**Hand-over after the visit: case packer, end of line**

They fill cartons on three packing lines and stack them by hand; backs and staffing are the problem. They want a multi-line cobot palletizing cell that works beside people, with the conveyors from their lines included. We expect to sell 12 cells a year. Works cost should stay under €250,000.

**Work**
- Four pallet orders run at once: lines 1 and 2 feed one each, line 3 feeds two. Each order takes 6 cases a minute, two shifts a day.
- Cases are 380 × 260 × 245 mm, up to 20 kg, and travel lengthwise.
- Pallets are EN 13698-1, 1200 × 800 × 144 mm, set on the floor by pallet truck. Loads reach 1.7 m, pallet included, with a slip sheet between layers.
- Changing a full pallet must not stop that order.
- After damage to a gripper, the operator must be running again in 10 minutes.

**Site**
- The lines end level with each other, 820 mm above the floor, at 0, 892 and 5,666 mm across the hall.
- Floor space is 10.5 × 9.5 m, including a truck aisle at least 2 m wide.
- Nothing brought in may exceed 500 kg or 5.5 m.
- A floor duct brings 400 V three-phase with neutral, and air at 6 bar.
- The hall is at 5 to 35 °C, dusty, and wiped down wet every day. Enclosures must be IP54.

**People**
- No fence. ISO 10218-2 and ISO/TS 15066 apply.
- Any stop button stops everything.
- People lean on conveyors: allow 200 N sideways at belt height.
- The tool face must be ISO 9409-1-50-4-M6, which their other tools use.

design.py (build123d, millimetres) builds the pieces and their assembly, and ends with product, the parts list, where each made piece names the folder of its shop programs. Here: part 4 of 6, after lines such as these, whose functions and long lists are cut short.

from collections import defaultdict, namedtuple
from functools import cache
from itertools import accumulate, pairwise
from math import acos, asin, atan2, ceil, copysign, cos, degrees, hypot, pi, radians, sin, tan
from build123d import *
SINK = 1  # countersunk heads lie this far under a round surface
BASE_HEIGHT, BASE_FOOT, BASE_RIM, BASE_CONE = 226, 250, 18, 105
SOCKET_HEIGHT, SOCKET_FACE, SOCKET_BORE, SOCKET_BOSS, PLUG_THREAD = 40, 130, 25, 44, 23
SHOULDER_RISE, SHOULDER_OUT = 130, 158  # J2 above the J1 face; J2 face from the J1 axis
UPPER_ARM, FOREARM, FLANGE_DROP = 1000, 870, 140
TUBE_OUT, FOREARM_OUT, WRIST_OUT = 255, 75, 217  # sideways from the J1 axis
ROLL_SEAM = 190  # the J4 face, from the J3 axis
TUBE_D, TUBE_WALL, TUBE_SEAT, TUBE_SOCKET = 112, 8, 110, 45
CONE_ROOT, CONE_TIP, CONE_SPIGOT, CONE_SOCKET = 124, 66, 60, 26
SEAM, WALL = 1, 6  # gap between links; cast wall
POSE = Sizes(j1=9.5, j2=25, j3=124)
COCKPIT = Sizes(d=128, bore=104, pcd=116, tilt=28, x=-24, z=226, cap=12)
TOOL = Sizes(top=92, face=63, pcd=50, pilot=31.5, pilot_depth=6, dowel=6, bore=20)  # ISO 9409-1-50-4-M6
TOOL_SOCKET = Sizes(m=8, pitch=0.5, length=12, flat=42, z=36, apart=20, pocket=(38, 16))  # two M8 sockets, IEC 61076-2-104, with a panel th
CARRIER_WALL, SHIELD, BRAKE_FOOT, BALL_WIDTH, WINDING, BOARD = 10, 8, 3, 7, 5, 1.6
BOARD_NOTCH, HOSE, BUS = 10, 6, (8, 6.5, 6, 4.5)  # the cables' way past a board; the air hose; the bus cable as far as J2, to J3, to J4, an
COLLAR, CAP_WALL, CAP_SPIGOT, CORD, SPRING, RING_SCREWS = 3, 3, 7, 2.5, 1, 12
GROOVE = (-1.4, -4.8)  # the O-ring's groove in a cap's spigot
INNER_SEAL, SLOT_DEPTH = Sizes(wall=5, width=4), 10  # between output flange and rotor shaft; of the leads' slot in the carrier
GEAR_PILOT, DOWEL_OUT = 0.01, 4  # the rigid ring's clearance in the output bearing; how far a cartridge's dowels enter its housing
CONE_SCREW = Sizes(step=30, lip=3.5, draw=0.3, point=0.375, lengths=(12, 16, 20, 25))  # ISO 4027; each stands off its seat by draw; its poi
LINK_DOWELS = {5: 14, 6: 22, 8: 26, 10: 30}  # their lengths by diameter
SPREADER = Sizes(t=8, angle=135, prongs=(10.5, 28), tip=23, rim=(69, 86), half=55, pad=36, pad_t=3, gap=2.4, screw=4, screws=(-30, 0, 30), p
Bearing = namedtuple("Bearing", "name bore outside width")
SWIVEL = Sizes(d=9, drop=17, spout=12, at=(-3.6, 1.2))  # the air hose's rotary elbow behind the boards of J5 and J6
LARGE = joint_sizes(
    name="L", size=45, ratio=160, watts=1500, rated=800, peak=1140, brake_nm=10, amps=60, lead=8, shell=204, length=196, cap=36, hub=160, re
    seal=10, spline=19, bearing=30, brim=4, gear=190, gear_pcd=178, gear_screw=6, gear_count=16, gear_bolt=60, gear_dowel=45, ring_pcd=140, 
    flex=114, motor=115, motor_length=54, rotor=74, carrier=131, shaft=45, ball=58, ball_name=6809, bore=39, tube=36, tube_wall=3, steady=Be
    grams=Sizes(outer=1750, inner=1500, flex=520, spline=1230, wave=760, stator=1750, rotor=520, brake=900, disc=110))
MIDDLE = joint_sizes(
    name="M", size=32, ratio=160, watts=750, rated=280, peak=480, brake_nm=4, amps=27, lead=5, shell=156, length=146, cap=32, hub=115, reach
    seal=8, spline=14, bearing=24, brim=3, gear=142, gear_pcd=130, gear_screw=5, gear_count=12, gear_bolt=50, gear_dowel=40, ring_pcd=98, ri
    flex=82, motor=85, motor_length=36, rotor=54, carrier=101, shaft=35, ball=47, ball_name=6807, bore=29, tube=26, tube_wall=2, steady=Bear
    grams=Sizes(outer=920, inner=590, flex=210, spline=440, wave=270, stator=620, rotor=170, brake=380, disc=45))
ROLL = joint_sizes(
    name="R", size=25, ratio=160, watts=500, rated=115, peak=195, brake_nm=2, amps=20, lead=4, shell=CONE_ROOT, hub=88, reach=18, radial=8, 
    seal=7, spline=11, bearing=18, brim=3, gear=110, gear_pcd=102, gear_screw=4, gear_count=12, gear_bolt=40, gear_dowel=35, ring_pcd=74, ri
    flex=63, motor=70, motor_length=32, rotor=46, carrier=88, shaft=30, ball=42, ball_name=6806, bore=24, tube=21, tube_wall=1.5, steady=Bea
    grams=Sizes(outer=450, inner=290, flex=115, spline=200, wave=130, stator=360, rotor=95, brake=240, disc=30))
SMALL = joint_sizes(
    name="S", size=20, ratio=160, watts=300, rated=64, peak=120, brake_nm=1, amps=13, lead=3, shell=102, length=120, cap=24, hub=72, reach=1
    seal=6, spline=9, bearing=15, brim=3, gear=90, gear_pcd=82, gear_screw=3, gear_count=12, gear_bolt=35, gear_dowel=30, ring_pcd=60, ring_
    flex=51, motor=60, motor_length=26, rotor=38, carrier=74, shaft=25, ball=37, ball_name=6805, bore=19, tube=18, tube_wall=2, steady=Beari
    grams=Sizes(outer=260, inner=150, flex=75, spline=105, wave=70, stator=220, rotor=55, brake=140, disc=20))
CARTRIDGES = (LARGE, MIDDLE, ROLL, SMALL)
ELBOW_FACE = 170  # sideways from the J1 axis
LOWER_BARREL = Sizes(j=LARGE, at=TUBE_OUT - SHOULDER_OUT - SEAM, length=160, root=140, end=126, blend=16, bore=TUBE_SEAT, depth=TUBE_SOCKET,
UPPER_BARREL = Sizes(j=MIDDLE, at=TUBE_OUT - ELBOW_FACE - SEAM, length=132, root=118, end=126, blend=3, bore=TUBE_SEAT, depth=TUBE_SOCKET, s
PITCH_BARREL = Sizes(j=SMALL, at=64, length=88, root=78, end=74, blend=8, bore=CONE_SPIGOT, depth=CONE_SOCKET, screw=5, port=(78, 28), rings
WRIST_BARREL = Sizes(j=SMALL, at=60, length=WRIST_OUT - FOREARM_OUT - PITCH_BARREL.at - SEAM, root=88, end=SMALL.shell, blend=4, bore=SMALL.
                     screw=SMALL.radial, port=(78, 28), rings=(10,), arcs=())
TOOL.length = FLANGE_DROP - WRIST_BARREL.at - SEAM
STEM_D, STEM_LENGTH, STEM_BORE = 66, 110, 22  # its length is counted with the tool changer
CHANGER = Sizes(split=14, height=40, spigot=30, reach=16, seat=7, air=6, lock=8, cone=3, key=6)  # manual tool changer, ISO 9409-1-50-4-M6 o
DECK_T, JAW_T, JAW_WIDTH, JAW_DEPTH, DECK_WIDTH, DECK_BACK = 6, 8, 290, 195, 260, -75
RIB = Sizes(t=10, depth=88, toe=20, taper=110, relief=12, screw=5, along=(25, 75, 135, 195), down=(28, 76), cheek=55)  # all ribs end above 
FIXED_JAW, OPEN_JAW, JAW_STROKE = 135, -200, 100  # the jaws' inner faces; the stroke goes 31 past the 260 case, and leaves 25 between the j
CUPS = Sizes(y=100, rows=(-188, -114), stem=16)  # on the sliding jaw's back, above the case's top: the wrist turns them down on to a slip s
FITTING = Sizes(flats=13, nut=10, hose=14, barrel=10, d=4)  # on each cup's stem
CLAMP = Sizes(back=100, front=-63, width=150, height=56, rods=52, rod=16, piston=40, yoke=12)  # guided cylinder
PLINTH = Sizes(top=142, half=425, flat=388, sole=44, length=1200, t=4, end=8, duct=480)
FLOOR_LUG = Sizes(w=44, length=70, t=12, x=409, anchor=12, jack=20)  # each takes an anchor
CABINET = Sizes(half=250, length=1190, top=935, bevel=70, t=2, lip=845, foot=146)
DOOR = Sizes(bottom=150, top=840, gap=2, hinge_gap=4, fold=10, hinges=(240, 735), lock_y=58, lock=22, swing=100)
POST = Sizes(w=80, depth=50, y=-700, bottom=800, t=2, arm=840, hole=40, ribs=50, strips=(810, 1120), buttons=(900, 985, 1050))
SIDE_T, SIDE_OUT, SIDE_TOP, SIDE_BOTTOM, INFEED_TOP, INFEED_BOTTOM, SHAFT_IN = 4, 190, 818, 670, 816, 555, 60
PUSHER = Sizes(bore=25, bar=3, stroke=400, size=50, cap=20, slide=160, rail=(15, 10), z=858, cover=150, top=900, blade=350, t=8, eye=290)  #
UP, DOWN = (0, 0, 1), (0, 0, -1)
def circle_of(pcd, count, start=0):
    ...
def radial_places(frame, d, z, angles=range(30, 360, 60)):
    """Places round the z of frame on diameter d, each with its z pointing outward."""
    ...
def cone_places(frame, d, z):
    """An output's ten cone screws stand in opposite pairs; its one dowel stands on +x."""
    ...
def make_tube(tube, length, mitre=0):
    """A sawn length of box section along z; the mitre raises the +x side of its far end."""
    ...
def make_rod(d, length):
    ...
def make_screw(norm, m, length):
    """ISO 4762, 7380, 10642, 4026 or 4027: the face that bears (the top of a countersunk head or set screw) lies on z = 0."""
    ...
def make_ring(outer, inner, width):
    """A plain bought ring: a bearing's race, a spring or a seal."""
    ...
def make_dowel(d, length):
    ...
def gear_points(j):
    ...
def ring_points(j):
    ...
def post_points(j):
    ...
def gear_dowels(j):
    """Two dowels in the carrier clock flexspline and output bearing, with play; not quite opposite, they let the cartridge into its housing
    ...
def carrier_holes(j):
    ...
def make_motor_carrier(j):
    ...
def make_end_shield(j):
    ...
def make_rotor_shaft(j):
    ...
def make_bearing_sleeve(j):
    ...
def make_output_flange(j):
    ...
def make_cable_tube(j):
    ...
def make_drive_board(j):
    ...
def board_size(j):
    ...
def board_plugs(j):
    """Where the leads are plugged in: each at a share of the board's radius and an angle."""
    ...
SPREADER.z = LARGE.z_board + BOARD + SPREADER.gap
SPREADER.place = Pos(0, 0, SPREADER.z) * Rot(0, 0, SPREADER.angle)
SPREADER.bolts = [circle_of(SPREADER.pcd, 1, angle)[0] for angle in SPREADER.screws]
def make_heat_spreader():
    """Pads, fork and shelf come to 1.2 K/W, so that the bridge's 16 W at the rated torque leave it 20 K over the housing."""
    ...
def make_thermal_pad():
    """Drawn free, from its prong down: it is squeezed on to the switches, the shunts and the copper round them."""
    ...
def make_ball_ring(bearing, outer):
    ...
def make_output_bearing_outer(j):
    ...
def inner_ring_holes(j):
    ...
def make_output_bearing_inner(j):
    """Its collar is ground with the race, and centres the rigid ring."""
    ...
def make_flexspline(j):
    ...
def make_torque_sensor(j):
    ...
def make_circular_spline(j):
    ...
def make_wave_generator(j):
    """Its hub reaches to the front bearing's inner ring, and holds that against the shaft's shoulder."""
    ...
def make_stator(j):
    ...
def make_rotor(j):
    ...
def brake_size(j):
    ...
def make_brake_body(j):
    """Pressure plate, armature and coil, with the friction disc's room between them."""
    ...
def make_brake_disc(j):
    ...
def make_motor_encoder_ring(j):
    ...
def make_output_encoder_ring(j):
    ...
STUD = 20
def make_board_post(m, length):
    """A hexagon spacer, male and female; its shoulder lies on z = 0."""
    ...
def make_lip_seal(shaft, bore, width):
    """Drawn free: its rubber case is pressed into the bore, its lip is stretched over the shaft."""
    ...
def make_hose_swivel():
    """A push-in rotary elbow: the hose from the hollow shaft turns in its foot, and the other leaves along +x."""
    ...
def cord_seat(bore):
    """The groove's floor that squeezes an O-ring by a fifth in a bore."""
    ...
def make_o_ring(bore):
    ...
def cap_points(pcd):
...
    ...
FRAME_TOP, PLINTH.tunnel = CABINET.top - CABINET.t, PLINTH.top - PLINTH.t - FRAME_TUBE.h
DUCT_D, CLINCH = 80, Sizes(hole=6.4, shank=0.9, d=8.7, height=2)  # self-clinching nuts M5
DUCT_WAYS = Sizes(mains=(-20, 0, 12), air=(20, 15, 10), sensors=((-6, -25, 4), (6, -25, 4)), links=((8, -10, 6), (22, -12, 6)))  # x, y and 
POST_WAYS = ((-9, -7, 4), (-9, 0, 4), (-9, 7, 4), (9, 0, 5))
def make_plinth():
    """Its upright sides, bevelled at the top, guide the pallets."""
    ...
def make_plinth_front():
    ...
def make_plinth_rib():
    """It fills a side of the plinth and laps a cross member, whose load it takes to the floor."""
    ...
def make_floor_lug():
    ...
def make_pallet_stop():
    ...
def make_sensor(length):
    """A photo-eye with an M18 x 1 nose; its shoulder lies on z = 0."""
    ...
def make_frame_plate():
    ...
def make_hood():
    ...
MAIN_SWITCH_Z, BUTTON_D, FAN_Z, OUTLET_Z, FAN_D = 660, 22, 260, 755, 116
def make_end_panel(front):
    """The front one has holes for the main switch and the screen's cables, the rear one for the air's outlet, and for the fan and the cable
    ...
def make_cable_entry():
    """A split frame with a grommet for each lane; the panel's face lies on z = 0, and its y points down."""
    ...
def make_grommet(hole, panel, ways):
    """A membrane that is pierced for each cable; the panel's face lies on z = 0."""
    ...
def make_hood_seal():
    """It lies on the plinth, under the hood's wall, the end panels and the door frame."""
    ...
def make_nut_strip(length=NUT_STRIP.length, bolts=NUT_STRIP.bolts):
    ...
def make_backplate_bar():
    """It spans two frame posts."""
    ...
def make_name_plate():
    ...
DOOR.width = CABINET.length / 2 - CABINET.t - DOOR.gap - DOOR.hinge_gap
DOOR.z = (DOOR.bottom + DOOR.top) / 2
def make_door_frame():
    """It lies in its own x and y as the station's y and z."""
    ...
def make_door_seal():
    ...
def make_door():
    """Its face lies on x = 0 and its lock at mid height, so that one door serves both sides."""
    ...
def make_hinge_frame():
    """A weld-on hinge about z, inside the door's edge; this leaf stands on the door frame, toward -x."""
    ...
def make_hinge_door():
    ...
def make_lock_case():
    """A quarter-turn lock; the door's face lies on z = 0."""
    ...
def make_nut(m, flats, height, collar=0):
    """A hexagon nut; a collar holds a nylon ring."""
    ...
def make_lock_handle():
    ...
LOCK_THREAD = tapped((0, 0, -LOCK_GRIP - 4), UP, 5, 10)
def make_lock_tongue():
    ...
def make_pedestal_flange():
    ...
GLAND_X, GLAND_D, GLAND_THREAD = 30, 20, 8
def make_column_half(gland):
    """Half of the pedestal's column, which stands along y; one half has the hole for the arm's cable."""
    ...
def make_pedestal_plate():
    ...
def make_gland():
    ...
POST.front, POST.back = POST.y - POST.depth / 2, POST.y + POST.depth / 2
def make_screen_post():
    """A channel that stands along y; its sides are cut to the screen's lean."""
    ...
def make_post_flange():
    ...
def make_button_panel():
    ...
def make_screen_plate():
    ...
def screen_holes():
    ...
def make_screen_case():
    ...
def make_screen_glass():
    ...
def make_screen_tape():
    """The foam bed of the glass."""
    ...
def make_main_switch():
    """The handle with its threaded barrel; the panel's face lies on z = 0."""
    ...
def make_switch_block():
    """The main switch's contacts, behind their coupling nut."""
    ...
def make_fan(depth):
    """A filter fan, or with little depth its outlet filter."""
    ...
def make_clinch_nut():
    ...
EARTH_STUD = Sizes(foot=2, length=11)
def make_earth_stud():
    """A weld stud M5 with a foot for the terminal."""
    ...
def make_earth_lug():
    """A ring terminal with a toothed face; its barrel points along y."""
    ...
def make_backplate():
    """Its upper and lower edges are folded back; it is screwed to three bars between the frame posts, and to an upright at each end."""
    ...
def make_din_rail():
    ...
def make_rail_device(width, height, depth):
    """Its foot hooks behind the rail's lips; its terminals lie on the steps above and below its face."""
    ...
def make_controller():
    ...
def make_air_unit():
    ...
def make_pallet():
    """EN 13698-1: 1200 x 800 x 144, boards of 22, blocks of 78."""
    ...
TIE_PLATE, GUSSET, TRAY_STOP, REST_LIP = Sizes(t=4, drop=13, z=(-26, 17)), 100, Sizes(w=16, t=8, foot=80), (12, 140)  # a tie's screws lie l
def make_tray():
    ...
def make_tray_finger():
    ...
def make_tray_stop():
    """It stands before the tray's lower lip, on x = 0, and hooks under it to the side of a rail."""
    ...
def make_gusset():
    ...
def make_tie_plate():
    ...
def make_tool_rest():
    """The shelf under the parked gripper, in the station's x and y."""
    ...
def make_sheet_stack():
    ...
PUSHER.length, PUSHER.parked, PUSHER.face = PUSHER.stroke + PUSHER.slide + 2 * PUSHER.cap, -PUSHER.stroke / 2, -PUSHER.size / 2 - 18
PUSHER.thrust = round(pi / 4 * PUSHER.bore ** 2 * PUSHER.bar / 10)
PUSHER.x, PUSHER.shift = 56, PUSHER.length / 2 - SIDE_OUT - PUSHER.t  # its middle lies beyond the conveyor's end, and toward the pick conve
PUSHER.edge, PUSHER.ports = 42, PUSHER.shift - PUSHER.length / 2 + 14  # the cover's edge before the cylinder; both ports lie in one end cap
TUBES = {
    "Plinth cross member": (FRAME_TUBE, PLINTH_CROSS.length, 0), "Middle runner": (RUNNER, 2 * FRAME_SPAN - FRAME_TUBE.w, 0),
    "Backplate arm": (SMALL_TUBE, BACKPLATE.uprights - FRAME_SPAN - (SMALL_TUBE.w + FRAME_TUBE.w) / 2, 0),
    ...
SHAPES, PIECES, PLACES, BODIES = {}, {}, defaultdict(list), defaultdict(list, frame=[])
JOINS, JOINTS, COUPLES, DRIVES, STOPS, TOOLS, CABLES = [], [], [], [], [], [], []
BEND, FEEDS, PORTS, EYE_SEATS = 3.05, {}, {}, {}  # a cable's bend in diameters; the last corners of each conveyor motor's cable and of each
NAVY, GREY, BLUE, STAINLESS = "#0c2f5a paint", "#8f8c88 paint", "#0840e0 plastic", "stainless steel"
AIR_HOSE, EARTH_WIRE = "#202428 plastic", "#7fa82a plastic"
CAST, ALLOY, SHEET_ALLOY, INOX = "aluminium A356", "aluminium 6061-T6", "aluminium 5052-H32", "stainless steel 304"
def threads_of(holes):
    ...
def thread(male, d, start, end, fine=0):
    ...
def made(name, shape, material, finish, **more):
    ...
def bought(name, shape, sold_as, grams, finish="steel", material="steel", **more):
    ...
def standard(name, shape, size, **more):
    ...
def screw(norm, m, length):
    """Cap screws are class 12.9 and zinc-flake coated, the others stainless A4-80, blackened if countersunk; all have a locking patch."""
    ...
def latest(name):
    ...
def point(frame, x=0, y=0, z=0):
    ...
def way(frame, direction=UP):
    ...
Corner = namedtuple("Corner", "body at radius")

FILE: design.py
class Work:
    """A run of assembly steps; its places and directions are given in frame."""

    def __init__(self, frame=Location(), body="frame", name=None):
        self.frame, self.body, self.name, self.steps = frame, body, name, []

    def within(self, frame, body=None):
        """The same run of steps, seen from another frame."""
        other = Work(self.frame * frame, body or self.body)
        other.steps = self.steps
        return other

    def aside(self, name, frame=Location(), body=None):
        """A group that is built on the bench first."""
        return Work(self.frame * frame, body or self.body, name)

    def place(self, name, at=Location(), body=None):
        PLACES[name].append(self.frame * at)
        BODIES[body or self.body].append(copy := f"{name}-{len(PLACES[name])}")
        return copy

    def step(self, names, side=UP, travel=60, **more):
        self.steps.append({"put": names, **({"from": way(self.frame, side), "travel": travel} if self.steps and side else {}), **more})

    def lead_in(self, *moves):
        """Gives the last step a way of several straight moves, from its place outward."""
        self.steps[-1] = {"put": self.steps[-1]["put"], "path": [way(self.frame, move) for move in moves]}

    def put(self, name, at=Location(), side=UP, travel=60, body=None, **joins):
        """One copy; joins are given as kind=[copies]."""
        copy = self.place(name, at, body)
        self.step([copy], side, travel)
        join(copy, **joins)
        return copy

    def put_all(self, name, places, side=UP, travel=60, body=None, **joins):
        names = [self.place(name, at, body) for at in places]
        self.step(names, side, travel)
        for copy in names:
            join(copy, **joins)
        return names

    def put_unit(self, parts, at=Location(), side=UP, travel=60):
        """The parts (name, body) of one bought unit."""
        names = [self.place(name, at, body) for name, body in parts]
        self.step(names, side, travel)
        return names

    def path(self, *points, radius=0):
        """Corners of a cable's way that lie on this work's body."""
        return [Corner(self.body, (self.frame * Pos(*p)).position, radius) for p in points]

    def local(self, corner):
        """Where a cable's corner lies in this work's frame."""
        return (self.frame.inverse() * Pos(corner.at)).position

    def put_group(self, group, side=UP, travel=60):
        self.steps.append({"group": group.name, "steps": group.steps})
        self.step(["@" + group.name], side, travel)

    def screws(self, norm, m, length, places, body=None, deep=0):
        """Screws whose places have z toward their heads; parallel ones go in in one step."""
        sides = defaultdict(list)
        for at in places:
            sides[tuple(way(at))].append(at)
        return [copy for side, some in sides.items() for copy in self.put_all(screw(norm, m, length), some, side, length + deep + 2, body)]


def join(copy, **kinds):
    JOINS.extend([copy, other, kind] for kind, others in kinds.items() for other in others)


def joint(name, kind, on, moves, frame, axis=UP, **more):
    JOINTS.append(dict(name=name, type=kind, on=on, moves=moves, at=point(frame), axis=way(frame, axis), **more))


def cable(d, route, finish="black rubber"):
    """A cable along a run of corners, each bent to a little over three diameters unless it has a radius of its own."""
    legs = [b.at - a.at for a, b in pairwise(route)]
    through = [(route[0].body, route[0].at, legs[0])]
    for k, (corner, (before, after)) in enumerate(zip(route[1:], pairwise(legs)), 1):
        angle = before.get_angle(after)
        reach = max((corner.radius or BEND * d) * tan(radians(angle) / 2), min(BEND * d, before.length / 8, after.length / 8))
        if angle > 0.5:
            through += [(corner.body, corner.at - before.normalized() * reach, before), (corner.body, corner.at + after.normalized() * reach, after)]
    through.append((route[-1].body, route[-1].at, legs[-1]))
    through = [through[0]] + [b for a, b in pairwise(through) if (b[1] - a[1]).dot(b[2].normalized()) > 0.2]
    CABLES.append(dict(d=d, finish=finish, through=[[body, [round(v, 2) for v in at], [round(v, 4) for v in along.normalized()]] for body, at, along in through]))


FLIP = Rot(180, 0, 0)


# ---------------------------------------------------------------- arms
def list_cartridge(j):
    n, g = j.name, j.grams
    gear, bearing = f"strain wave reducer, hat-type component set, size {j.size}, {j.ratio}:1", f"crossed roller bearing {j.flex + 2}x{j.gear}x{j.bearing} with a pilot for the gear"
    motor, brake = f"frameless brushless motor {j.motor} mm, 48 V {j.watts} W", f"spring-applied brake 24 V {j.brake_nm} Nm"
    made(f"Motor carrier {n}", make_motor_carrier(j), ALLOY, "aluminium", threads=threads_of(carrier_holes(j)))
    made(f"End shield {n}", make_end_shield(j), ALLOY, "aluminium")
    made(f"Rotor shaft {n}", make_rotor_shaft(j), "alloy steel 42CrMo4", "steel")
    made(f"Bearing sleeve {n}", make_bearing_sleeve(j), "steel C45", "steel")
    made(f"Output flange {n}", make_output_flange(j), "aluminium 7075-T6", "aluminium")
    made(f"Cable tube {n}", make_cable_tube(j), ALLOY, "aluminium")
    made(f"Drive board {n}", make_drive_board(j), "FR4", "green")
    bought(f"Output bearing outer {n}", make_output_bearing_outer(j), bearing, g.outer)
    bought(f"Output bearing inner {n}", make_output_bearing_inner(j), bearing, g.inner, threads=threads_of(inner_ring_holes(j)))
    bought(f"Flexspline {n}", make_flexspline(j), gear, g.flex)
    bought(f"Circular spline {n}", make_circular_spline(j), gear, g.spline)
    bought(f"Wave generator {n}", make_wave_generator(j), gear, g.wave)
    bought(f"Torque sensor {n}", make_torque_sensor(j), f"strain gauge ring 3.3 V for a size {j.size} diaphragm", 5, "#b5762a plastic", "polyimide")
    bought(f"Stator {n}", make_stator(j), motor, g.stator, "copper")
    bought(f"Rotor {n}", make_rotor(j), motor, g.rotor)
    for name, ball, seals in (("Rotor", Bearing(j.ball_name, j.shaft, j.ball, BALL_WIDTH), "2RS"), ("Tube", j.steady, "ZZ")):
        for side in ("outer", "inner"):
            ring = make_ball_ring(ball, side == "outer")
            bought(f"{name} bearing {side} {n}", ring, f"deep groove ball bearing {ball.name}-{seals}, {ball.bore}x{ball.outside}x{ball.width}", round(0.0055 * ring.volume, 1))
    bought(f"Wave spring {n}", make_ring(j.ball - 0.4, j.ball - 4.4, SPRING), f"bearing preload wave spring {j.ball} mm, free height 2.5", 1.5, material="spring steel")
    bought(f"Brake body {n}", make_brake_body(j), brake, g.brake, "blackened steel")
    bought(f"Brake disc {n}", make_brake_disc(j), brake, g.disc)
    # Each ring carries a reflective code track, which its own optical chip under the board reads to 20 bits, absolute within one turn.
    bought(f"Motor encoder ring {n}", make_motor_encoder_ring(j), f"reflective code disc {j.shaft + 22} mm on its hub, for an absolute encoder", j.shaft, "aluminium", "aluminium")
    bought(f"Output encoder ring {n}", make_output_encoder_ring(j), f"reflective code disc {j.shaft + 8} mm, for an absolute encoder", j.shaft // 2, STAINLESS, INOX)
    standard(f"Gear dowel {n}", make_dowel(j.gear_screw, j.gear_dowel), f"ISO2338 {j.gear_screw}x{j.gear_dowel}")
    bought(f"Board post {n}", make_board_post(j.post_screw, j.post), f"hexagon spacer M{j.post_screw} x {j.post}, male and female", j.post // 3,
           threads=[thread(True, j.post_screw, (0, 0, 0), (0, 0, -STUD)), thread(False, j.post_screw, (0, 0, j.post), (0, 0, j.post - 9))])
    for name, sizes, grams in (("Lip seal", (j.hub, j.seat, j.seal), j.hub // 3), ("Inner seal", (j.nose, j.nose + 2 * INNER_SEAL.wall, INNER_SEAL.width), j.nose // 8)):
        bought(f"{name} {n}", make_lip_seal(*sizes), "rotary shaft lip seal {}x{}x{} NBR".format(*sizes), grams, "black rubber", "rubber NBR")
    if j is not ROLL:
        made(f"Joint cap {n}", make_joint_cap(j), "PA12", NAVY)
        standard(f"Cap seal {n}", make_o_ring(j.back), f"ORING {cord_seat(j.back):g}x{CORD}", material="rubber NBR", finish="black rubber")


def list_arm():
    for j in CARTRIDGES:
        list_cartridge(j)
    made("Base", make_base(), CAST, GREY)
    made("Shoulder", make_shoulder(), CAST, NAVY)
    for name, b in (("Lower barrel", LOWER_BARREL), ("Upper barrel", UPPER_BARREL), ("Pitch barrel", PITCH_BARREL), ("Wrist barrel", WRIST_BARREL)):
        made(name, make_barrel(b), CAST, NAVY)
    made("Arm tube", make_arm_tube(), ALLOY, NAVY)
    made("Elbow", make_elbow(), CAST, NAVY)
    made("Forearm", make_forearm(), CAST, NAVY)
    made("Tool flange", make_tool_flange(), ALLOY, "#8f8c88 aluminium")
    made("Cockpit cap", make_cockpit_cap(), "PA12", NAVY)
    standard("Cockpit seal", make_o_ring(COCKPIT.bore), f"ORING {cord_seat(COCKPIT.bore):g}x{CORD}", material="rubber NBR", finish="black rubber")
    bought("Teach button", make_panel_button(BUTTON_HOLE, BUTTON_HOLE + 3, 2, 16, 3.2), "snap-in push button 12 mm, 24 V, IP65", 5, "#9a9a9a plastic", "PC")
    bought("Base socket", make_base_socket(), "hybrid panel socket M23, 48 V 40 A and fieldbus", 70, "nickel", "brass", threads=[thread(True, PLUG_THREAD, (0, 0, 4), (0, 0, 18))])
    bought("Arm plug", make_arm_plug(), "hybrid angled plug M23, 48 V 40 A and fieldbus", 150, "nickel", "brass", threads=[thread(False, PLUG_THREAD, (0, 0, 8), (0, 0, 18))])
    bought("Hose swivel", make_hose_swivel(), f"push-in rotary elbow {HOSE} mm, 10 bar", 9, "nickel", "brass")
    s = TOOL_SOCKET
    bought("Tool socket", make_panel_button(s.m, 11, 6, s.length), "panel socket M8, 8 pins, 24 V 3 A, IP67, with a panel thread M8 x 0.5 and an O-ring under its head", 8, "nickel", "brass",
           threads=[thread(True, s.m, (0, 0, 0), (0, 0, -s.length), s.pitch)])
    made("Heat spreader", make_heat_spreader(), ALLOY, "aluminium")
    bought("Thermal pad", make_thermal_pad(), f"soft insulating gap pad {SPREADER.pad_t} mm, 6 W/mK, tacky on one side", 6, "#8a8fa0 plastic", "silicone")


def fit_cartridge(housing, j, axis, output, speed, socket):
    """Builds a joint's cartridge, screws it into the housing, whose frame is the joint's, and turns its output flange to suit the next link's socket."""
    n, rotor = j.name, f"{axis} rotor"
    unit = housing.aside(f"{axis} cartridge")
    clock = Rot(0, 0, degrees(atan2(*way(housing.frame.inverse() * socket, (1, 0, 0))[1::-1])))
    rings = [(f"Rotor bearing outer {n}", None), (f"Rotor bearing inner {n}", rotor)]
    carrier = unit.put(f"Motor carrier {n}")
    unit.put_all(f"Gear dowel {n}", [Pos(x, y, j.z_seat + DOWEL_OUT - j.gear_dowel) for x, y in gear_dowels(j)], DOWN, CARRIER_WALL + DOWEL_OUT + 2, press=[carrier])
    hat = unit.aside(f"{axis} flexspline")
    flexspline = hat.put(f"Flexspline {n}", press=[carrier])
    hat.put(f"Torque sensor {n}", travel=10, glue=[flexspline])
    unit.put_group(hat, DOWN, j.z_carrier)
    front = unit.put_unit(rings, Pos(0, 0, j.z_front), UP, j.z_shield)
    stator = unit.put(f"Stator {n}", side=UP, travel=j.motor_length + 6, glue=[carrier])
    spindle = unit.aside(f"{axis} spindle", body=rotor)
    shaft = spindle.put(f"Rotor shaft {n}")
    magnets = spindle.put(f"Rotor {n}", travel=j.z_rings - j.z_stator, glue=[shaft])
    unit.put_group(spindle, UP, j.z_shield + INNER_SEAL.width)
    rear = unit.put_unit(rings, Pos(0, 0, j.z_rear), UP, j.z_rings - j.z_rear)
    join(front[0], glue=[carrier])
    join(shaft, press=[front[1], rear[1]])
    unit.put(f"Wave spring {n}", Pos(0, 0, j.z_rear + BALL_WIDTH), travel=j.z_rings - j.z_rear)
    unit.put(f"End shield {n}", travel=j.z_rings - j.z_rear)
    _, disc = unit.put_unit([(f"Brake body {n}", None), (f"Brake disc {n}", rotor)], travel=j.post + 5)
    join(disc, press=[shaft])
    sleeve = unit.put(f"Bearing sleeve {n}", travel=12, body=rotor, press=[shaft])
    unit.put(f"Motor encoder ring {n}", travel=15, body=rotor, glue=[sleeve])
    unit.put_all(f"Board post {n}", [Pos(x, y, j.z_brake + BRAKE_FOOT) for x, y in post_points(j)], travel=STUD + 2)
    wave = unit.put(f"Wave generator {n}", side=DOWN, travel=j.z_front, body=rotor, press=[shaft])
    unit.step([outer := unit.place(f"Output bearing outer {n}"), unit.place(f"Output bearing inner {n}", clock, output)], DOWN, j.z_brim)
    join(outer, press=[carrier])
    spline = unit.put(f"Circular spline {n}", clock, DOWN, j.spline + 2, output)
    hub = unit.aside(f"{axis} output", clock, output)
    flange = hub.put(f"Output flange {n}")
    hub.put(f"Inner seal {n}", Pos(0, 0, j.seal - INNER_SEAL.width), travel=12, press=[flange])
    tube = hub.put(f"Cable tube {n}", travel=18, glue=[flange])
    unit.put_group(hub, DOWN, j.z_board + 10)
    unit.screws("ISO4762", j.ring_screw, j.ring_bolt, [clock * Pos(x, y, j.seal - j.under) * FLIP for x, y in ring_points(j)], output)
    _, steady = unit.put_unit([(f"Tube bearing outer {n}", rotor), (f"Tube bearing inner {n}", output)], Pos(0, 0, j.z_steady), UP, 20)
    join(steady, press=[tube])  # it steadies the cable tube at the output's code disc; its outer ring floats in the sleeve as the tube warms
    unit.put(f"Output encoder ring {n}", travel=15, body=output, glue=[tube])
    unit.put(f"Drive board {n}", Pos(0, 0, j.z_board), travel=10)
    unit.screws("ISO4762", j.post_screw, 8, [Pos(x, y, j.z_board + BOARD) for x, y in post_points(j)])
    housing.put_group(unit, DOWN, j.z_board + 15)
    housing.screws("ISO4762", j.gear_screw, j.gear_bolt, [Pos(x, y, j.z_bearing) * FLIP for x, y in gear_points(j)])
    if j is LARGE:
        fit_spreader(housing.within(SPREADER.place), axis)
    joint(rotor, "hinge", housing.body, rotor, housing.frame * Pos(0, 0, j.z_stator), UP if axis.startswith("J2") else DOWN)  # at J2 the housing moves, and the output stands
    COUPLES.append(dict(follows=rotor, drive=axis, ratio=j.ratio + 1, between=[wave, spline], unit=True))
    DRIVES.append(dict(joint=axis, by=[stator, magnets], rated=j.rated, peak=j.peak, speed=speed, brake=True))


def fit_spreader(work, axis):
    """It is bedded on its shelf in thermal paste."""
    s, fork = SPREADER, work.aside(f"{axis} heat spreader")
    plate = fork.put("Heat spreader")
    fork.put_all("Thermal pad", [Pos(s.tip, side * sum(s.prongs) / 2) for side in (-1, 1)], DOWN, 10, glue=[plate])
    work.put_group(fork, UP, BASE_HEIGHT - s.z + 5)
    work.screws("ISO4762", s.screw, 16, [Pos(x, y, s.t) for x, y in s.bolts], deep=BASE_HEIGHT - s.z)


def fit_seal(housing, shell, j):
    housing.put(f"Lip seal {j.name}", side=DOWN, travel=j.reach + j.seal + 2, press=[shell])


def fit_cap(work, name, seal, pcd):
    """The frame of work lies on the face that the cap closes."""
    lid = work.aside(f"{name} {len(PLACES[name]) + 1} with its seal")
    cap = lid.put(name)
    lid.step([lid.place(seal, Pos(0, 0, sum(GROOVE) / 2))], None, in_place="opened")
    if name == "Cockpit cap":
        lid.put_all("Teach button", [Pos(x, y, COCKPIT.cap - 1.5) for x, y in circle_of(BUTTON_PCD, 3)], travel=20, snap=[cap])
    work.put_group(lid, UP, 30)
    work.screws("ISO4762", 3, 10, [Pos(x, y, CAP_SEAT) for x, y in cap_points(pcd)])


def fit_sunk(work, frame, d, z, m, length):
    work.screws("ISO10642", m, length, radial_places(frame, d - 2 * SINK, z))


def fit_output(link, name, j, frame, d):
    """Fixes a link's socket, at frame, on an output flange. One dowel keeps the joint's zero. Ten cone screws, tightened crosswise, draw the flange's face on to the socket's floor,
    with 75, 44, 30 or 18 kN by size: the clamped face and the cones carry twice the peak torque and tilt, and each screw takes up the error of its own seat."""
    z, wall = -j.z_radial - SEAM, (d - j.hub) / 2
    length = LINK_DOWELS[j.dowel]
    dowel, (at,) = f"Link dowel {j.dowel}x{length}", radial_places(frame, j.hub - 2 * (j.dowel - 1), z, [0])
    standard(dowel, make_dowel(j.dowel, length), f"ISO2338 {j.dowel}x{length}")
    link.put(dowel, at, way(at), wall + j.dowel + 2, press=[latest(name)])
    tip = CONE_SCREW.point * j.radial - CONE_SCREW.draw  # how far it enters the flange
    length = max(size for size in CONE_SCREW.lengths if size <= round(wall + tip))
    cone, shape = f"Cone screw M{j.radial}x{length}", make_screw("ISO4027", j.radial, length)
    bought(cone, shape, f"set screw with cone point ISO 4027 M{j.radial} x {length}, 45H, black zinc flake, with locking patch", round(0.00785 * shape.volume, 1), "blackened steel",
           threads=[thread(True, j.radial, (0, 0, 0), (0, 0, CONE_SCREW.point * j.radial - length))])
    for at in cone_places(frame, j.hub + 2 * (length - tip), z):
        link.put(cone, at, way(at), wall + j.radial)


def fit_barrel(arm, name, b, frame, body, axis, output, speed, socket):
    """A barrel with its cartridge, as a group."""
    barrel = arm.aside(f"{axis} barrel", frame, body)
    shell = barrel.put(name)
    fit_cartridge(barrel, b.j, axis, output, speed, arm.frame * socket)
    fit_seal(barrel, shell, b.j)
    return barrel


SWIVEL_PLACE = Pos(*SWIVEL.at, SMALL.z_board + 4 + BEND * HOSE)


def over_board(work, j, d, start, end):
    """A cable's loop behind a drive board. Behind a plug its cores lie singly, each bent to three of its own diameters; they are drawn as one bundle from the board"""
    return work.path(*((*at, j.z_board + 4 + BEND * d) for at in (start, end)))


def from_plug(work, j, d, plug, to):
    """From a plug on a drive board, up and over."""
    return work.path((*plug, j.z_board + BOARD)) + over_board(work, j, d, plug, to)


def notch(j, y):
    return board_size(j) / 2 - 4, y


def down_neck(work, b, y):
    """From a board's notch through the barrel's port onto the axis of its neck."""
    (x, _), z = notch(b.j, y), b.j.z_board - 7
    return work.path((x, y, z), (x + (b.j.shell / 2 - 3 - x) * (z - b.at) / (z - b.port[0]), y, b.at))


def wire_cartridge(work, j):
    """The motor's, the brake's and the torque gauges' leads; the encoders are read by chips under the board."""
    plugs, lane, beside, groove = board_plugs(j), j.post_pcd / 2, j.lead / 2 + 1.2, j.motor / 2 - 2.4
    cable(j.lead, from_plug(work, j, j.lead, plugs.motor, (0, lane)) + work.path((0, lane, j.z_shield + 5), (0, j.motor / 2 - 3.5, j.z_shield - 5)))
    coil, ring = j.z_brake + j.brake - 3, j.z_brim + 2.7
    cable(1.6, from_plug(work, j, max(1.6, j.lead / 2), plugs.brake, (-beside, lane + 2)) + work.path((-beside, lane + 2, coil), (-beside, (brake_size(j) ** 2 / 4 - beside ** 2) ** 0.5, coil)), "red plastic")
    cable(0.4, from_plug(work, j, 0.4, plugs.gauge, (beside, lane + 1))
          + work.path((beside, lane + 1, j.z_shield - 2), (0, groove, j.z_shield - 8), (0, groove, ring), (0, j.flex / 2 + 6, ring)), "#b5762a plastic")


def wire_arm(works, base, turret, tool):
    """The bus runs from board to board; returns the air hose's way from the J1 axis to the tool flange, in three lengths between the swivels."""
    # In each hollow shaft the bus is a loose bundle of thin-wall cores with length to twist, pinned into its second plug after threading; it is drawn as one plain line
    # The hose takes the turns of J1 to J4 in its long runs through pedestal, upper arm and forearm; the short runs of J5 and J6 each begin at a swivel.
    w1, w2, w3, w4, w5, w6 = works
    sizes = (LARGE, LARGE, MIDDLE, ROLL, SMALL, SMALL)
    for work, j in zip(works, sizes):
        wire_cartridge(work, j)
    large, middle, roll, small = (board_plugs(j) for j in CARTRIDGES)
    heavy, medium, fore, light = BUS
    y, air = -3.4, 3.2
    bend = ROLL_SEAM  # where the J3 axis lies behind the mouth of J4

    def inlet(work, b, d, plug):
        return (from_plug(work, b.j, d, plug, notch(b.j, y)) + down_neck(work, b, y))[::-1]

    def hose_in(work, b):
        return down_neck(work, b, air)[::-1] + over_board(work, b.j, HOSE, notch(b.j, air), SWIVEL.at)

    def to_swivel(work, b):
        return hose_in(work, b)[:-1] + work.within(SWIVEL_PLACE).path((SWIVEL.spout - 2, 0, 0))

    def from_swivel(work):
        return work.within(SWIVEL_PLACE).path((0, 0, 6 - SWIVEL.drop))

    cable(heavy, base.path((SOCKET_FACE - 20, 0, SOCKET_HEIGHT), (SOCKET_FACE - 45, 0, SOCKET_HEIGHT)) + w1.path((*large.port, LARGE.z_board + 6)))
    cable(heavy, from_plug(w1, LARGE, heavy, large.tube, (0, y)) + turret.path((0, y, SHOULDER_RISE)) + from_plug(w2, LARGE, heavy, large.tube, (0, y))[::-1])
    cable(medium, inlet(w2, LOWER_BARREL, medium, large.port)[::-1] + inlet(w3, UPPER_BARREL, medium, middle.port))
    cable(fore, from_plug(w3, MIDDLE, fore, middle.tube, (1.5, y)) + w4.path((30 - ELBOW_RISE, 0, bend), (*roll.port, bend), (*roll.port, ROLL.z_board + BOARD)))
    cable(light, from_plug(w4, ROLL, light, roll.tube, (1.5, y)) + inlet(w5, PITCH_BARREL, light, small.port))
    cable(light, from_plug(w5, SMALL, light, small.tube, (1.5, y)) + inlet(w6, WRIST_BARREL, light, small.port))
    first, second = (tool.within(at) for at in tool_plug_places())
    cable(light, from_plug(w6, SMALL, light, small.tube, (1.5, y)) + tool.path((3, -1, TOOL_SOCKET.z)) + first.path((0, 0, -TOOL_SOCKET.length)))
    cable(1.6, first.path((2, 0, -12), (2, 0, -19)) + second.path((2, 0, -19), (2, 0, -12)))
    for k, (x, b) in enumerate(circle_of(BUTTON_PCD, 3)):
        for pole, way_in, finish in ((-1, 3, "black plastic"), (1, k, "white plastic")):  # the plug's fourth way is the common
            plug, lane, high = (large.buttons[0], large.buttons[1] + 1.5 * way_in - 2.25), (-9 + 1.5 * pole, 2.5 * k - 2.5), LARGE.z_board + 9 + 2 * pole
            cable(1, w1.path((*plug, LARGE.z_board + BOARD), (*plug, high), (*lane, high)) + turret.path(point(turret.frame.inverse() * w1.frame, *lane, -SHOULDER_RISE / 2))
                  + turret.within(COCKPIT_FRAME).path((x + 2 * pole, b, -40), (x + 2 * pole, b, COCKPIT.cap - 17.5)), finish)
    return (turret.path((0, air, SHOULDER_RISE)) + hose_in(w2, LOWER_BARREL)[::-1] + hose_in(w3, UPPER_BARREL) + w4.path((0, air, bend)) + to_swivel(w5, PITCH_BARREL),
            from_swivel(w5) + to_swivel(w6, WRIST_BARREL), from_swivel(w6))


def facing(origin, z, x):
    return Plane(origin, x_dir=x, z_dir=z).location


def build_arm(arm, n):
    """The arm of station n; returns the work that lies on its tool flange, with z pointing back into the arm, and its air hose's way."""
    j1, j2, j3, j4, j5, j6 = (f"J{k} of arm {n}" for k in range(1, 7))
    shoulder, upper, elbow, fore, wrist, hand = (f"{link} {n}" for link in ("shoulder", "upper arm", "elbow", "forearm", "wrist", "hand"))
    right, ahead = (1, 0, 0), (0, 1, 0)
    turret = Pos(0, 0, BASE_HEIGHT + SEAM) * Rot(0, 0, POSE.j1)
    boom = turret * Pos(0, 0, SHOULDER_RISE) * Rot(-POSE.j2, 0, 0)
    jib = boom * Pos(0, 0, UPPER_ARM) * Rot(-POSE.j3, 0, 0)
    head = jib * Pos(0, 0, FOREARM) * Rot(POSE.j2 + POSE.j3 - 180, 0, 0)
    foot = Rot(0, 0, -90)
    frames = {j1: foot * BASE_MOUTH, j2: boom * facing((SHOULDER_OUT + SEAM, 0, 0), right, UP), j3: jib * Rot(POSE.j3, 0, 0) * facing((ELBOW_FACE + SEAM, 0, 0), right, DOWN)}
    bend = jib * facing((ELBOW_FACE, 0, 0), (-1, 0, 0), UP)
    cone = jib * Pos(FOREARM_OUT, 0, ROLL_SEAM + SEAM)
    frames |= {j4: bend * ELBOW_MOUTH, j5: jib * facing((FOREARM_OUT + PITCH_BARREL.at, 0, FOREARM), (-1, 0, 0), DOWN), j6: head * facing((WRIST_OUT, 0, WRIST_BARREL.at), DOWN, (-1, 0, 0))}
    tool = head * Pos(WRIST_OUT, 0, WRIST_BARREL.at + SEAM) * Rot(0, 0, POSE.j1 + 180)

    base = arm.within(foot)
    shell = base.put("Base")
    fit_cartridge(arm.within(frames[j1]), LARGE, j1, shoulder, 100, arm.frame * turret)
    fit_seal(arm.within(frames[j1]), shell, LARGE)
    outlet = base.within(BASE_SOCKET * FLIP)
    outlet.put("Base socket", travel=25)
    outlet.screws("ISO4762", 3, 10, [Pos(x, y, 3) for x, y in SOCKET_SCREWS])

    link = arm.within(turret, shoulder)
    link.put("Shoulder", travel=30)
    fit_output(link, "Shoulder", LARGE, Location(), LARGE.shell)
    lower = fit_barrel(arm, "Lower barrel", LOWER_BARREL, frames[j2], upper, j2, shoulder, 80, turret * SHOULDER_SOCKET)
    arm.within(frames[j2]).put_group(lower, UP, 30)
    fit_output(link, "Shoulder", LARGE, SHOULDER_SOCKET, LARGE.shell)

    tube = arm.within(boom * Pos(TUBE_OUT, 0, LOWER_BARREL.length - TUBE_SOCKET), upper)
    tube.put("Arm tube", travel=50)
    top = fit_barrel(arm, "Upper barrel", UPPER_BARREL, frames[j3], upper, j3, elbow, 100, bend)
    tube.put_group(top, UP, 50)
    join(latest("Arm tube"), glue=[latest("Lower barrel"), latest("Upper barrel")])  # structural epoxy fills both sockets and carries the load; the screws clock them
    for b, frame in ((LOWER_BARREL, frames[j2]), (UPPER_BARREL, frames[j3])):
        fit_sunk(arm.within(frame, upper), neck_frame(b), b.end, neck_screw_depth(b), b.screw, 14)

    knee = arm.aside(f"{j4} housing", frames[j4], elbow)
    shell = knee.put("Elbow", ELBOW_MOUTH.inverse())
    fit_cartridge(knee, ROLL, j4, fore, 180, arm.frame * cone)
    fit_seal(knee, shell, ROLL)
    arm.within(bend).put_group(knee, UP, 25)
    fit_output(arm.within(bend, elbow), "Elbow", MIDDLE, Location(), MIDDLE.shell)

    link = arm.within(cone, fore)
    link.put("Forearm", travel=20)
    fit_output(link, "Forearm", ROLL, Location(), CONE_ROOT)
    pitch = fit_barrel(arm, "Pitch barrel", PITCH_BARREL, frames[j5], fore, j5, wrist, 180, frames[j6] * neck_frame(WRIST_BARREL))
    link.put_group(pitch, UP, 30)
    join(latest("Forearm"), glue=[latest("Pitch barrel")])
    fit_sunk(arm.within(frames[j5], fore), neck_frame(PITCH_BARREL), PITCH_BARREL.end, neck_screw_depth(PITCH_BARREL), PITCH_BARREL.screw, 14)

    roll = fit_barrel(arm, "Wrist barrel", WRIST_BARREL, frames[j6], wrist, j6, hand, 180, tool)
    arm.within(frames[j5]).put_group(roll, DOWN, 20)
    fit_output(arm.within(frames[j6], wrist), "Wrist barrel", SMALL, neck_frame(WRIST_BARREL), SMALL.shell)
    link = arm.within(tool, hand)
    flange = link.put("Tool flange", travel=20)
    fit_output(link, "Tool flange", SMALL, Location(), TOOL.top)
    for at in tool_plug_places():
        link.put("Tool socket", at, way(at), 15)

    for axis, body in ((j5, fore), (j6, wrist)):
        arm.within(frames[axis], body).put("Hose swivel", SWIVEL_PLACE, travel=40)
    fit_cap(arm.within(turret * COCKPIT_FRAME, shoulder), "Cockpit cap", "Cockpit seal", COCKPIT.pcd)
    for axis, j, body in ((j2, LARGE, upper), (j3, MIDDLE, upper), (j5, SMALL, fore), (j6, SMALL, wrist)):
        fit_cap(arm.within(frames[axis] * back_frame(j), body), f"Joint cap {j.name}", f"Cap seal {j.name}", j.cap_pcd)

    for axis, on, moves, limits in ((j1, "frame", shoulder, (-360, 360)), (j2, shoulder, upper, (-125 - POSE.j2, 125 - POSE.j2)), (j3, upper, elbow, (-160 - POSE.j3, 160 - POSE.j3)),
                                    (j4, elbow, fore, (-360, 360)), (j5, fore, wrist, (-360, 360)), (j6, wrist, hand, (-360, 360))):
        joint(axis, "hinge", on, moves, arm.frame * frames[axis] * Pos(0, 0, 20), DOWN, range=list(limits))
    housings = [arm.within(frames[axis], body) for axis, body in ((j1, "frame"), (j2, upper), (j3, upper), (j4, elbow), (j5, fore), (j6, wrist))]
    hose = wire_arm(housings, base, arm.within(turret, shoulder), arm.within(tool, hand))
    return arm.within(tool * Pos(0, 0, TOOL.length) * Rot(0, 180, 0), hand), hose


# ---------------------------------------------------------------- grippers
LEFT, RIGHT, AHEAD, BACK = (-1, 0, 0), (1, 0, 0), (0, 1, 0), (0, -1, 0)
STANDING = Rot(90, 0, 0)  # a plate's x and y become x and z, and its thickness runs toward -y


def list_gripper():
    made("Stem", make_stem(), ALLOY, "#262626 aluminium")
    made("Deck", make_deck(), SHEET_ALLOY, "#303030 aluminium")
    for name, shape in (("Jaw", make_jaw()), ("Jaw rib", make_jaw_rib()), ("Jaw cheek", make_jaw_cheek())):
        made(name, shape, ALLOY, "#262626 aluminium")
    changer = "manual tool changer ISO 9409-1-50-4-M6, 40 kg, 150 Nm, with a sealed air passage"
    bought("Changer head", make_changer_head(), f"{changer}: robot side", 140, "#8f8c88 aluminium", "aluminium")
    bought("Changer plate", make_changer_plate(), f"{changer}: tool side", 160, "#262626 aluminium", "aluminium", threads=threads_of(changer_holes()))
    bought("Changer screw", make_changer_screw(), "hardened cone screw M8 for the tool changer", 7, "blackened steel",
           threads=[thread(True, CHANGER.lock, (0, 0, 0), (0, 0, CHANGER.cone - CHANGER.screw))])
    made("Jaw pad", make_jaw_pad(), "rubber NBR", "black rubber")
    cylinder = f"guided pneumatic cylinder {CLAMP.piston} x {JAW_STROKE}, 5.5 bar, with position sensor"
    bought("Clamp body", make_clamp_body(), cylinder, 1900, "#303030 aluminium", "aluminium", threads=threads_of(clamp_holes()))
    bought("Clamp yoke", make_clamp_yoke(), cylinder, 900, "blackened steel", threads=threads_of(yoke_holes()))
    bought("Valve block", make_valve_block(), "valve block 24 V: bistable 5/2 valve with stages of 1 and 5.5 bar, and vacuum ejector, both behind check valves, with blow-off and vacuum switch",
           260, "black plastic", "PA6", threads=threads_of(valve_holes()))
    bought("Suction cup", make_cup(), "bellows suction cup 34 mm with M8 stem", 18, "#4a4a4a plastic", "aluminium", threads=[thread(True, 8, (0, 0, 0), (0, 0, CUPS.stem))])
    for name, tee in (("Cup tee", True), ("Cup elbow", False)):
        bought(name, make_cup_fitting(tee), f"push-in {name[4:]} 4 mm with M8 socket", 12, "nickel", "brass", threads=[thread(False, 8, (0, 0, 0), (0, 0, FITTING.nut - 1))])
    bought("Hose bush", make_hose_bush(), f"push-in rubber bush for a {HOSE_BUSH} mm hole", 2, "black rubber", "rubber NBR")
    standard("Tool dowel", make_dowel(TOOL.dowel, 14), f"ISO2338 {TOOL.dowel}x14")

def fit_gripper(work, jaw_body):
    """A whole gripper with the tool's half of the changer, under the frame of work; returns its cylinder's body and yoke."""
    stem = work.put("Stem")
    work.put("Tool dowel", Pos(0, -TOOL.pcd / 2, -CHANGER.height - 7.5), UP, 10, press=[stem])
    work.put("Changer plate", travel=10)
    work.screws("ISO4762", 6, 20, [Pos(x, y, CHANGER.z_seat) for x, y in STEM_BOLTS], deep=CHANGER.height)
    work.put("Hose bush", facing((0, STEM_D / 2, HOSE_OUTLET), AHEAD, RIGHT), AHEAD, 12, press=[stem])
    frame = work.aside(f"deck {len(PLACES['Deck']) + 1} with its ribs")
    deck = frame.put("Deck")
    frame.put_all("Jaw rib", [facing((FIXED_JAW, y + RIB.t / 2, DECK_UNDER), BACK, LEFT) for y in (-RIB.y, RIB.y)], (-1, 0, -1), 20)
    frame.screws("ISO7380", RIB.screw, 16, [*(Pos(FIXED_JAW - along, y, DECK_TOP) for y in (-RIB.y, RIB.y) for along in RIB.along),
                                            *(facing((FIXED_JAW + DECK_T, y, DECK_UNDER - down), RIGHT, UP) for y in (-RIB.y, RIB.y) for down in RIB.down)])
    work.put_group(frame, DOWN, 10)
    work.screws("ISO10642", 6, 16, [Pos(x, y, DECK_UNDER) * FLIP for x, y in circle_of(TOOL.pcd, 4)])
    body, yoke = work.put_unit([("Clamp body", None), ("Clamp yoke", jaw_body)], side=DOWN, travel=10)
    work.put("Valve block", side=DOWN, travel=10)
    work.screws("ISO7380", 6, 16, [Pos(x, y, DECK_TOP) for x, y in CLAMP_BOLTS + VALVE_BOLTS])
    back, slide = OPEN_JAW - JAW_T, work.aside(f"jaw {len(PLACES['Jaw']) + 1} with its cups", body=jaw_body)
    jaw = slide.put("Jaw", facing((back, 0, 0), RIGHT, AHEAD))
    slide.put_all("Jaw cheek", [facing((OPEN_JAW, side * RIB.cheek_y - RIB.t / 2, DECK_UNDER), AHEAD, RIGHT) for side in (-1, 1)], RIGHT, 10)
    slide.screws("ISO7380", RIB.screw, 16, [facing((back, *hole.at[:2]), LEFT, UP) for hole in jaw_holes()])
    slide.put_all("Suction cup", [facing((back, y, z), RIGHT, UP) for y, z in CUP_POINTS], LEFT, CUPS.stem + 2)
    for name, some in (("Cup tee", CUP_POINTS[:-1]), ("Cup elbow", CUP_POINTS[-1:])):
        slide.put_all(name, [facing((OPEN_JAW, y, z), RIGHT, UP) for y, z in some], RIGHT, 10)
    work.put_group(slide, LEFT, RIB.cheek + 5)
    work.screws("ISO7380", 8, 20, [facing((back, y, z), LEFT, UP) for y, z in YOKE_BOLTS], jaw_body)
    for plate, x, inward, owner in ((deck, FIXED_JAW, LEFT, None), (jaw, OPEN_JAW, RIGHT, jaw_body)):
        work.put("Jaw pad", facing((x, 0, JAW_BOTTOM + 50), inward, AHEAD), inward, 10, owner, glue=[plate])
    z, sliding, (low, high) = DECK_UNDER - 39, work.within(Location(), jaw_body), CUPS.rows
    near, far, stems, edge = VALVE_Y - 9, VALVE_Y + 12, OPEN_JAW + FITTING.hose, CUPS.y + 26
    cable(2.5, work.path((-50, near, z + 24), (-59, near, z + 24), (-59, CLAMP.width / 2, z + 24)))
    cable(HOSE, work.path((0, 0, TOOL.pilot_depth - CHANGER.height), (0, 0, HOSE_OUTLET), (-3, VALVE_Y, HOSE_OUTLET), (-3, VALVE_Y, DECK_UNDER)), AIR_HOSE)
    for route in (work.path((-50, near, z), (CLAMP.front - 16, near, z), (CLAMP.front - 16, 30, z), (CLAMP.front, 30, z)),
                  work.path((50, near, z), (CLAMP.back + 14, near, z), (CLAMP.back + 14, 30, z), (CLAMP.back, 30, z)),
                  work.path((-50, far, z), (-110, far, z))
                  + sliding.path((stems + 26, edge, low), (stems, edge, low), (stems, -edge, low), (stems, -edge, high), (stems, CUPS.y, high))):
        cable(FITTING.d, route, AIR_HOSE)
    return body, yoke


def fit_changer_screws(work):
    for at in LOCK_PLACES:
        work.put("Changer screw", at, way(at), CHANGER.screw + 2)


def mount_gripper(hand, n):
    """The changer's head on the tool flange, and a whole gripper on that; returns its cylinder's body and yoke."""
    hand.put("Tool dowel", Pos(TOOL.pcd / 2, 0, -6.5), DOWN, 10, press=[latest("Tool flange")])
    hand.put("Changer head", side=DOWN, travel=10)
    hand.screws("ISO4762", 6, 16, [Pos(x, y, -CHANGER.seat) * FLIP for x, y in STEM_BOLTS], deep=CHANGER.split)
    gripper = hand.aside(f"gripper {n}")
    parts = fit_gripper(gripper, f"jaw {n}")
    hand.put_group(gripper, DOWN, CHANGER.reach + 5)
    fit_changer_screws(hand)
    return parts


def slide_drive(name, work, moves, frame, axis, stroke, parts, newtons, speed):
    joint(name, "slide", work.body, moves, work.frame * frame, axis, range=[0, stroke])
    STOPS.extend(dict(joint=name, at=at, between=list(parts)) for at in (0, stroke))
    DRIVES.append(dict(joint=name, by=list(parts), rated=newtons, peak=round(newtons * 7 / 5.5), speed=speed))


# ---------------------------------------------------------------- stations
DEVICES = {  # on the mounting rails: sold as, size, grams
    "Power supply": ("DIN rail power supply 230 V to 24 V 10 A 240 W with fuse", (60, 125, 120), 800), "Safety PLC": ("safety PLC 24 V with two ports for a safe fieldbus, and 32 inputs and outputs", (130, 110, 110), 650),
    "Contactor": ("safety contactor 400 V 18 A, coil 24 V", (45, 90, 95), 480), "Breaker": ("circuit breaker 3-pole 400 V C16 with neutral and earth terminals", (70, 90, 75), 380),
    "Earth block": ("earth terminal block, eight ways", (32, 60, 45), 80),
    "Inverter": ("frequency inverter 400 V 0.55 kW with safe torque off", (45, 155, 130), 900)}
STATION_MOTORS = (("short pick 1", "inner curve", "infeed 2"), ("long pick", "far straight", "outer curve", "infeed 1"), ("short pick 3", "near curve", "infeed 3"),
                  ("short pick 4", "near straight"))


def list_station():
    for name, sizes in TUBES.items():
        made(name, make_tube(*sizes), INOX, STAINLESS)
    for name, shape in (("Plinth", make_plinth()), ("Plinth front", make_plinth_front()), ("Pallet stop", make_pallet_stop()), ("Door frame", make_door_frame()),
                        ("Frame plate", make_frame_plate()), ("Hood", make_hood()), ("Front panel", make_end_panel(True)), ("Rear panel", make_end_panel(False)), ("Door", make_door()),
                        ("Pedestal flange", make_pedestal_flange()), ("Column half", make_column_half(False)), ("Column half with hole", make_column_half(True)),
                        ("Pedestal plate", make_pedestal_plate()), ("Screen post", make_screen_post()), ("Button panel", make_button_panel()), ("Screen plate", make_screen_plate()),
                        ("Tray", make_tray()), ("Tray finger", make_tray_finger()), ("Tray stop", make_tray_stop()), ("Gusset", make_gusset()), ("Tie plate", make_tie_plate()),
                        ("Tool rest", make_tool_rest()), ("Rest lip", make_rod(*REST_LIP)), ("Floor lug", make_floor_lug()), ("Nut strip", make_nut_strip()),
                        ("Backplate bar", make_backplate_bar()), ("Post flange", make_post_flange()), ("Plinth rib", make_plinth_rib())):
        made(name, shape, INOX, STAINLESS)
    made("Backplate", make_backplate(), "galvanised steel DX51D", "zinc steel")
    made("Name plate", make_name_plate(), SHEET_ALLOY, "#303030 aluminium")
    hinge, lock, screen = f"concealed weld-on hinge 60 mm with a stop at {DOOR.swing} degrees", "quarter-turn lock with T-handle and detent", "panel PC 23 inch with touchscreen, 24 V 45 W"
    bought("Hinge on frame", make_hinge_frame(), hinge, 16, STAINLESS, INOX)
    bought("Hinge on door", make_hinge_door(), hinge, 8, STAINLESS, INOX)
    bought("Lock case", make_lock_case(), lock, 60, "black plastic", "zinc", threads=[thread(True, DOOR.lock, (0, 0, 0), (0, 0, -30))])
    bought("Lock nut", make_nut(DOOR.lock, 27, 6), f"flat hexagon nut M{DOOR.lock} x 1.5", 12, "zinc steel", threads=[thread(False, DOOR.lock, (0, 0, 0), (0, 0, 6))])
    bought("Lock handle", make_lock_handle(), lock, 90, "black plastic", "zinc", threads=threads_of([LOCK_THREAD]))
    bought("Lock tongue", make_lock_tongue(), "lock tongue 55 mm, square 7", 32, "zinc steel")
    bought("Screen case", make_screen_case(), screen, 7500, "#55534f paint", INOX, threads=threads_of(screen_holes()))
    bought("Screen glass", make_screen_glass(), screen, 1200, "#2c2c2c plastic", "glass")
    bought("Screen tape", make_screen_tape(), screen, 5, "black rubber", "foam")
    barrel = [thread(True, BUTTON_D, (0, 0, 0), (0, 0, -14))]
    bought("Stop button", make_panel_button(BUTTON_D, 40, 28, 40), "emergency stop button 22 mm, two channels, 24 V", 60, "#b01818 plastic", "PA6", threads=barrel)
    bought("Push button", make_panel_button(BUTTON_D, 29, 10, 40), "lit push button 22 mm, 24 V", 35, "black plastic", "PA6", threads=barrel)
    bought("Main switch", make_main_switch(), "lockable handle for a main switch, 22 mm", 60, "black plastic", "PA6", threads=barrel)
    bought("Switch block", make_switch_block(), "main switch 3-pole 400 V 25 A with through terminals for neutral and earth", 140, "black plastic", "PA6",
           threads=[thread(False, BUTTON_D, (0, 0, -CABINET.t), (0, 0, -CABINET.t - 14))])
    bought("Fan", make_fan(55), "snap-in filter fan 24 V 6 W, IP54", 450, "#8f8c88 plastic", "ABS")
    bought("Outlet filter", make_fan(20), "snap-in outlet filter, IP54", 150, "black plastic", "ABS")
    bought("Cable entry", make_cable_entry(), "snap-in cable entry frame with fifteen grommets and strain relief", 80, "black plastic", "PA6")
    bought("Cable gland", make_gland(), "cable gland M20 x 1.5", 20, "black plastic", "PA6", threads=[thread(True, GLAND_D, (0, 0, 0), (0, 0, -GLAND_THREAD))])
    bought("Floor grommet", make_grommet(DUCT_D, PLINTH.t, (DUCT_WAYS.mains, DUCT_WAYS.air, *DUCT_WAYS.sensors, *DUCT_WAYS.links)), "snap-in membrane grommet 80 mm with strain relief", 60, "black rubber", "TPE")
    bought("Post grommet", make_grommet(POST.hole, POST.t, POST_WAYS), "snap-in membrane grommet 40 mm with strain relief", 14, "black rubber", "TPE")
    bought("Door seal", make_door_seal(), "self-adhesive hollow sealing profile 12 x 13, by the metre", 220, "black rubber", "rubber EPDM")
    bought("Hood seal", make_hood_seal(), "self-adhesive soft sealing strip 14 x 5, by the metre", 200, "black rubber", "rubber EPDM")
    bought("Earth stud", make_earth_stud(), "earth weld stud M5", 3, STAINLESS, INOX, threads=[thread(True, 5, (0, 0, EARTH_STUD.foot), (0, 0, EARTH_STUD.length))])
    bought("Photo-eye", make_sensor(SIDE_T), "photo-electric sensor M18, 24 V", 90, "black plastic", "PBT", threads=[thread(True, 18, (0, 0, 0), (0, 0, -SIDE_T))])
    bought("Pallet sensor", make_sensor(PLINTH.end), "photo-electric sensor M18, 24 V, short range", 90, "black plastic", "PBT", threads=[thread(True, 18, (0, 0, 0), (0, 0, -PLINTH.end))])
    bought("Mounting rail", make_din_rail(), "mounting rail 35 x 7.5, EN 60715", 110, "zinc steel")
    bought("Earth lug", make_earth_lug(), "earth ring terminal M5 with toothed face, 2.5 mm2", 2, "tin", "copper")
    bought("Controller", make_controller(), "robot controller 230 V with 48 V 40 A supply, brake chopper and two-channel safety input", 13000, "#3a3a3a paint")
    bought("Air unit", make_air_unit(), f"air service unit G1/2, 5.5 bar, with dump valve, and a pusher valve 24 V behind a {PUSHER.bar} bar regulator", 950, "aluminium", "aluminium")
    for name, (sold_as, size, grams) in DEVICES.items():
        bought(name, make_rail_device(*size), sold_as, grams, "#b9bcbe plastic", "PC")
    bought("Pallet", make_pallet(), "pallet EN 13698-1, 1200 x 800", 22000, "#d09a50 pine", "pine", prop=True)
    bought("Sheet stack", make_sheet_stack(), "stack of corrugated slip sheets 1200 x 800", 13000, "#cf8b5a card", "card", prop=True)
    standard("Base dowel", make_dowel(8, 18), "ISO2338 8x18")
    standard("Clinch nut", make_clinch_nut(), "CLINCH M5", finish="zinc steel")
    standard("Post nut", make_nut(6, 10, 5.2), "ISO4032 M6", finish=STAINLESS)
    standard("Levelling nut", make_nut(FLOOR_LUG.anchor, 18, 6), f"ISO4035 M{FLOOR_LUG.anchor}", finish=STAINLESS)
    standard("Earth nut", make_nut(5, 8, 4.7), "ISO4032 M5", finish=STAINLESS)


def fit_earth_lug(seat):
    """A ring terminal under its nut; returns the end of its wire."""
    seat.put("Earth lug", travel=12)
    seat.put("Earth nut", Pos(0, 0, 1), travel=12)
    return seat.path((0, 45, 2.5), (0, 17, 2.5))


def fit_earth(work, at, metal):
    """An earth stud of its own for a piece of metal; the z of at points away from it, and the wire leaves along its y."""
    work.within(at).put("Earth stud", travel=10, weld=[metal])
    return fit_earth_lug(work.within(at * Pos(0, 0, EARTH_STUD.foot)))
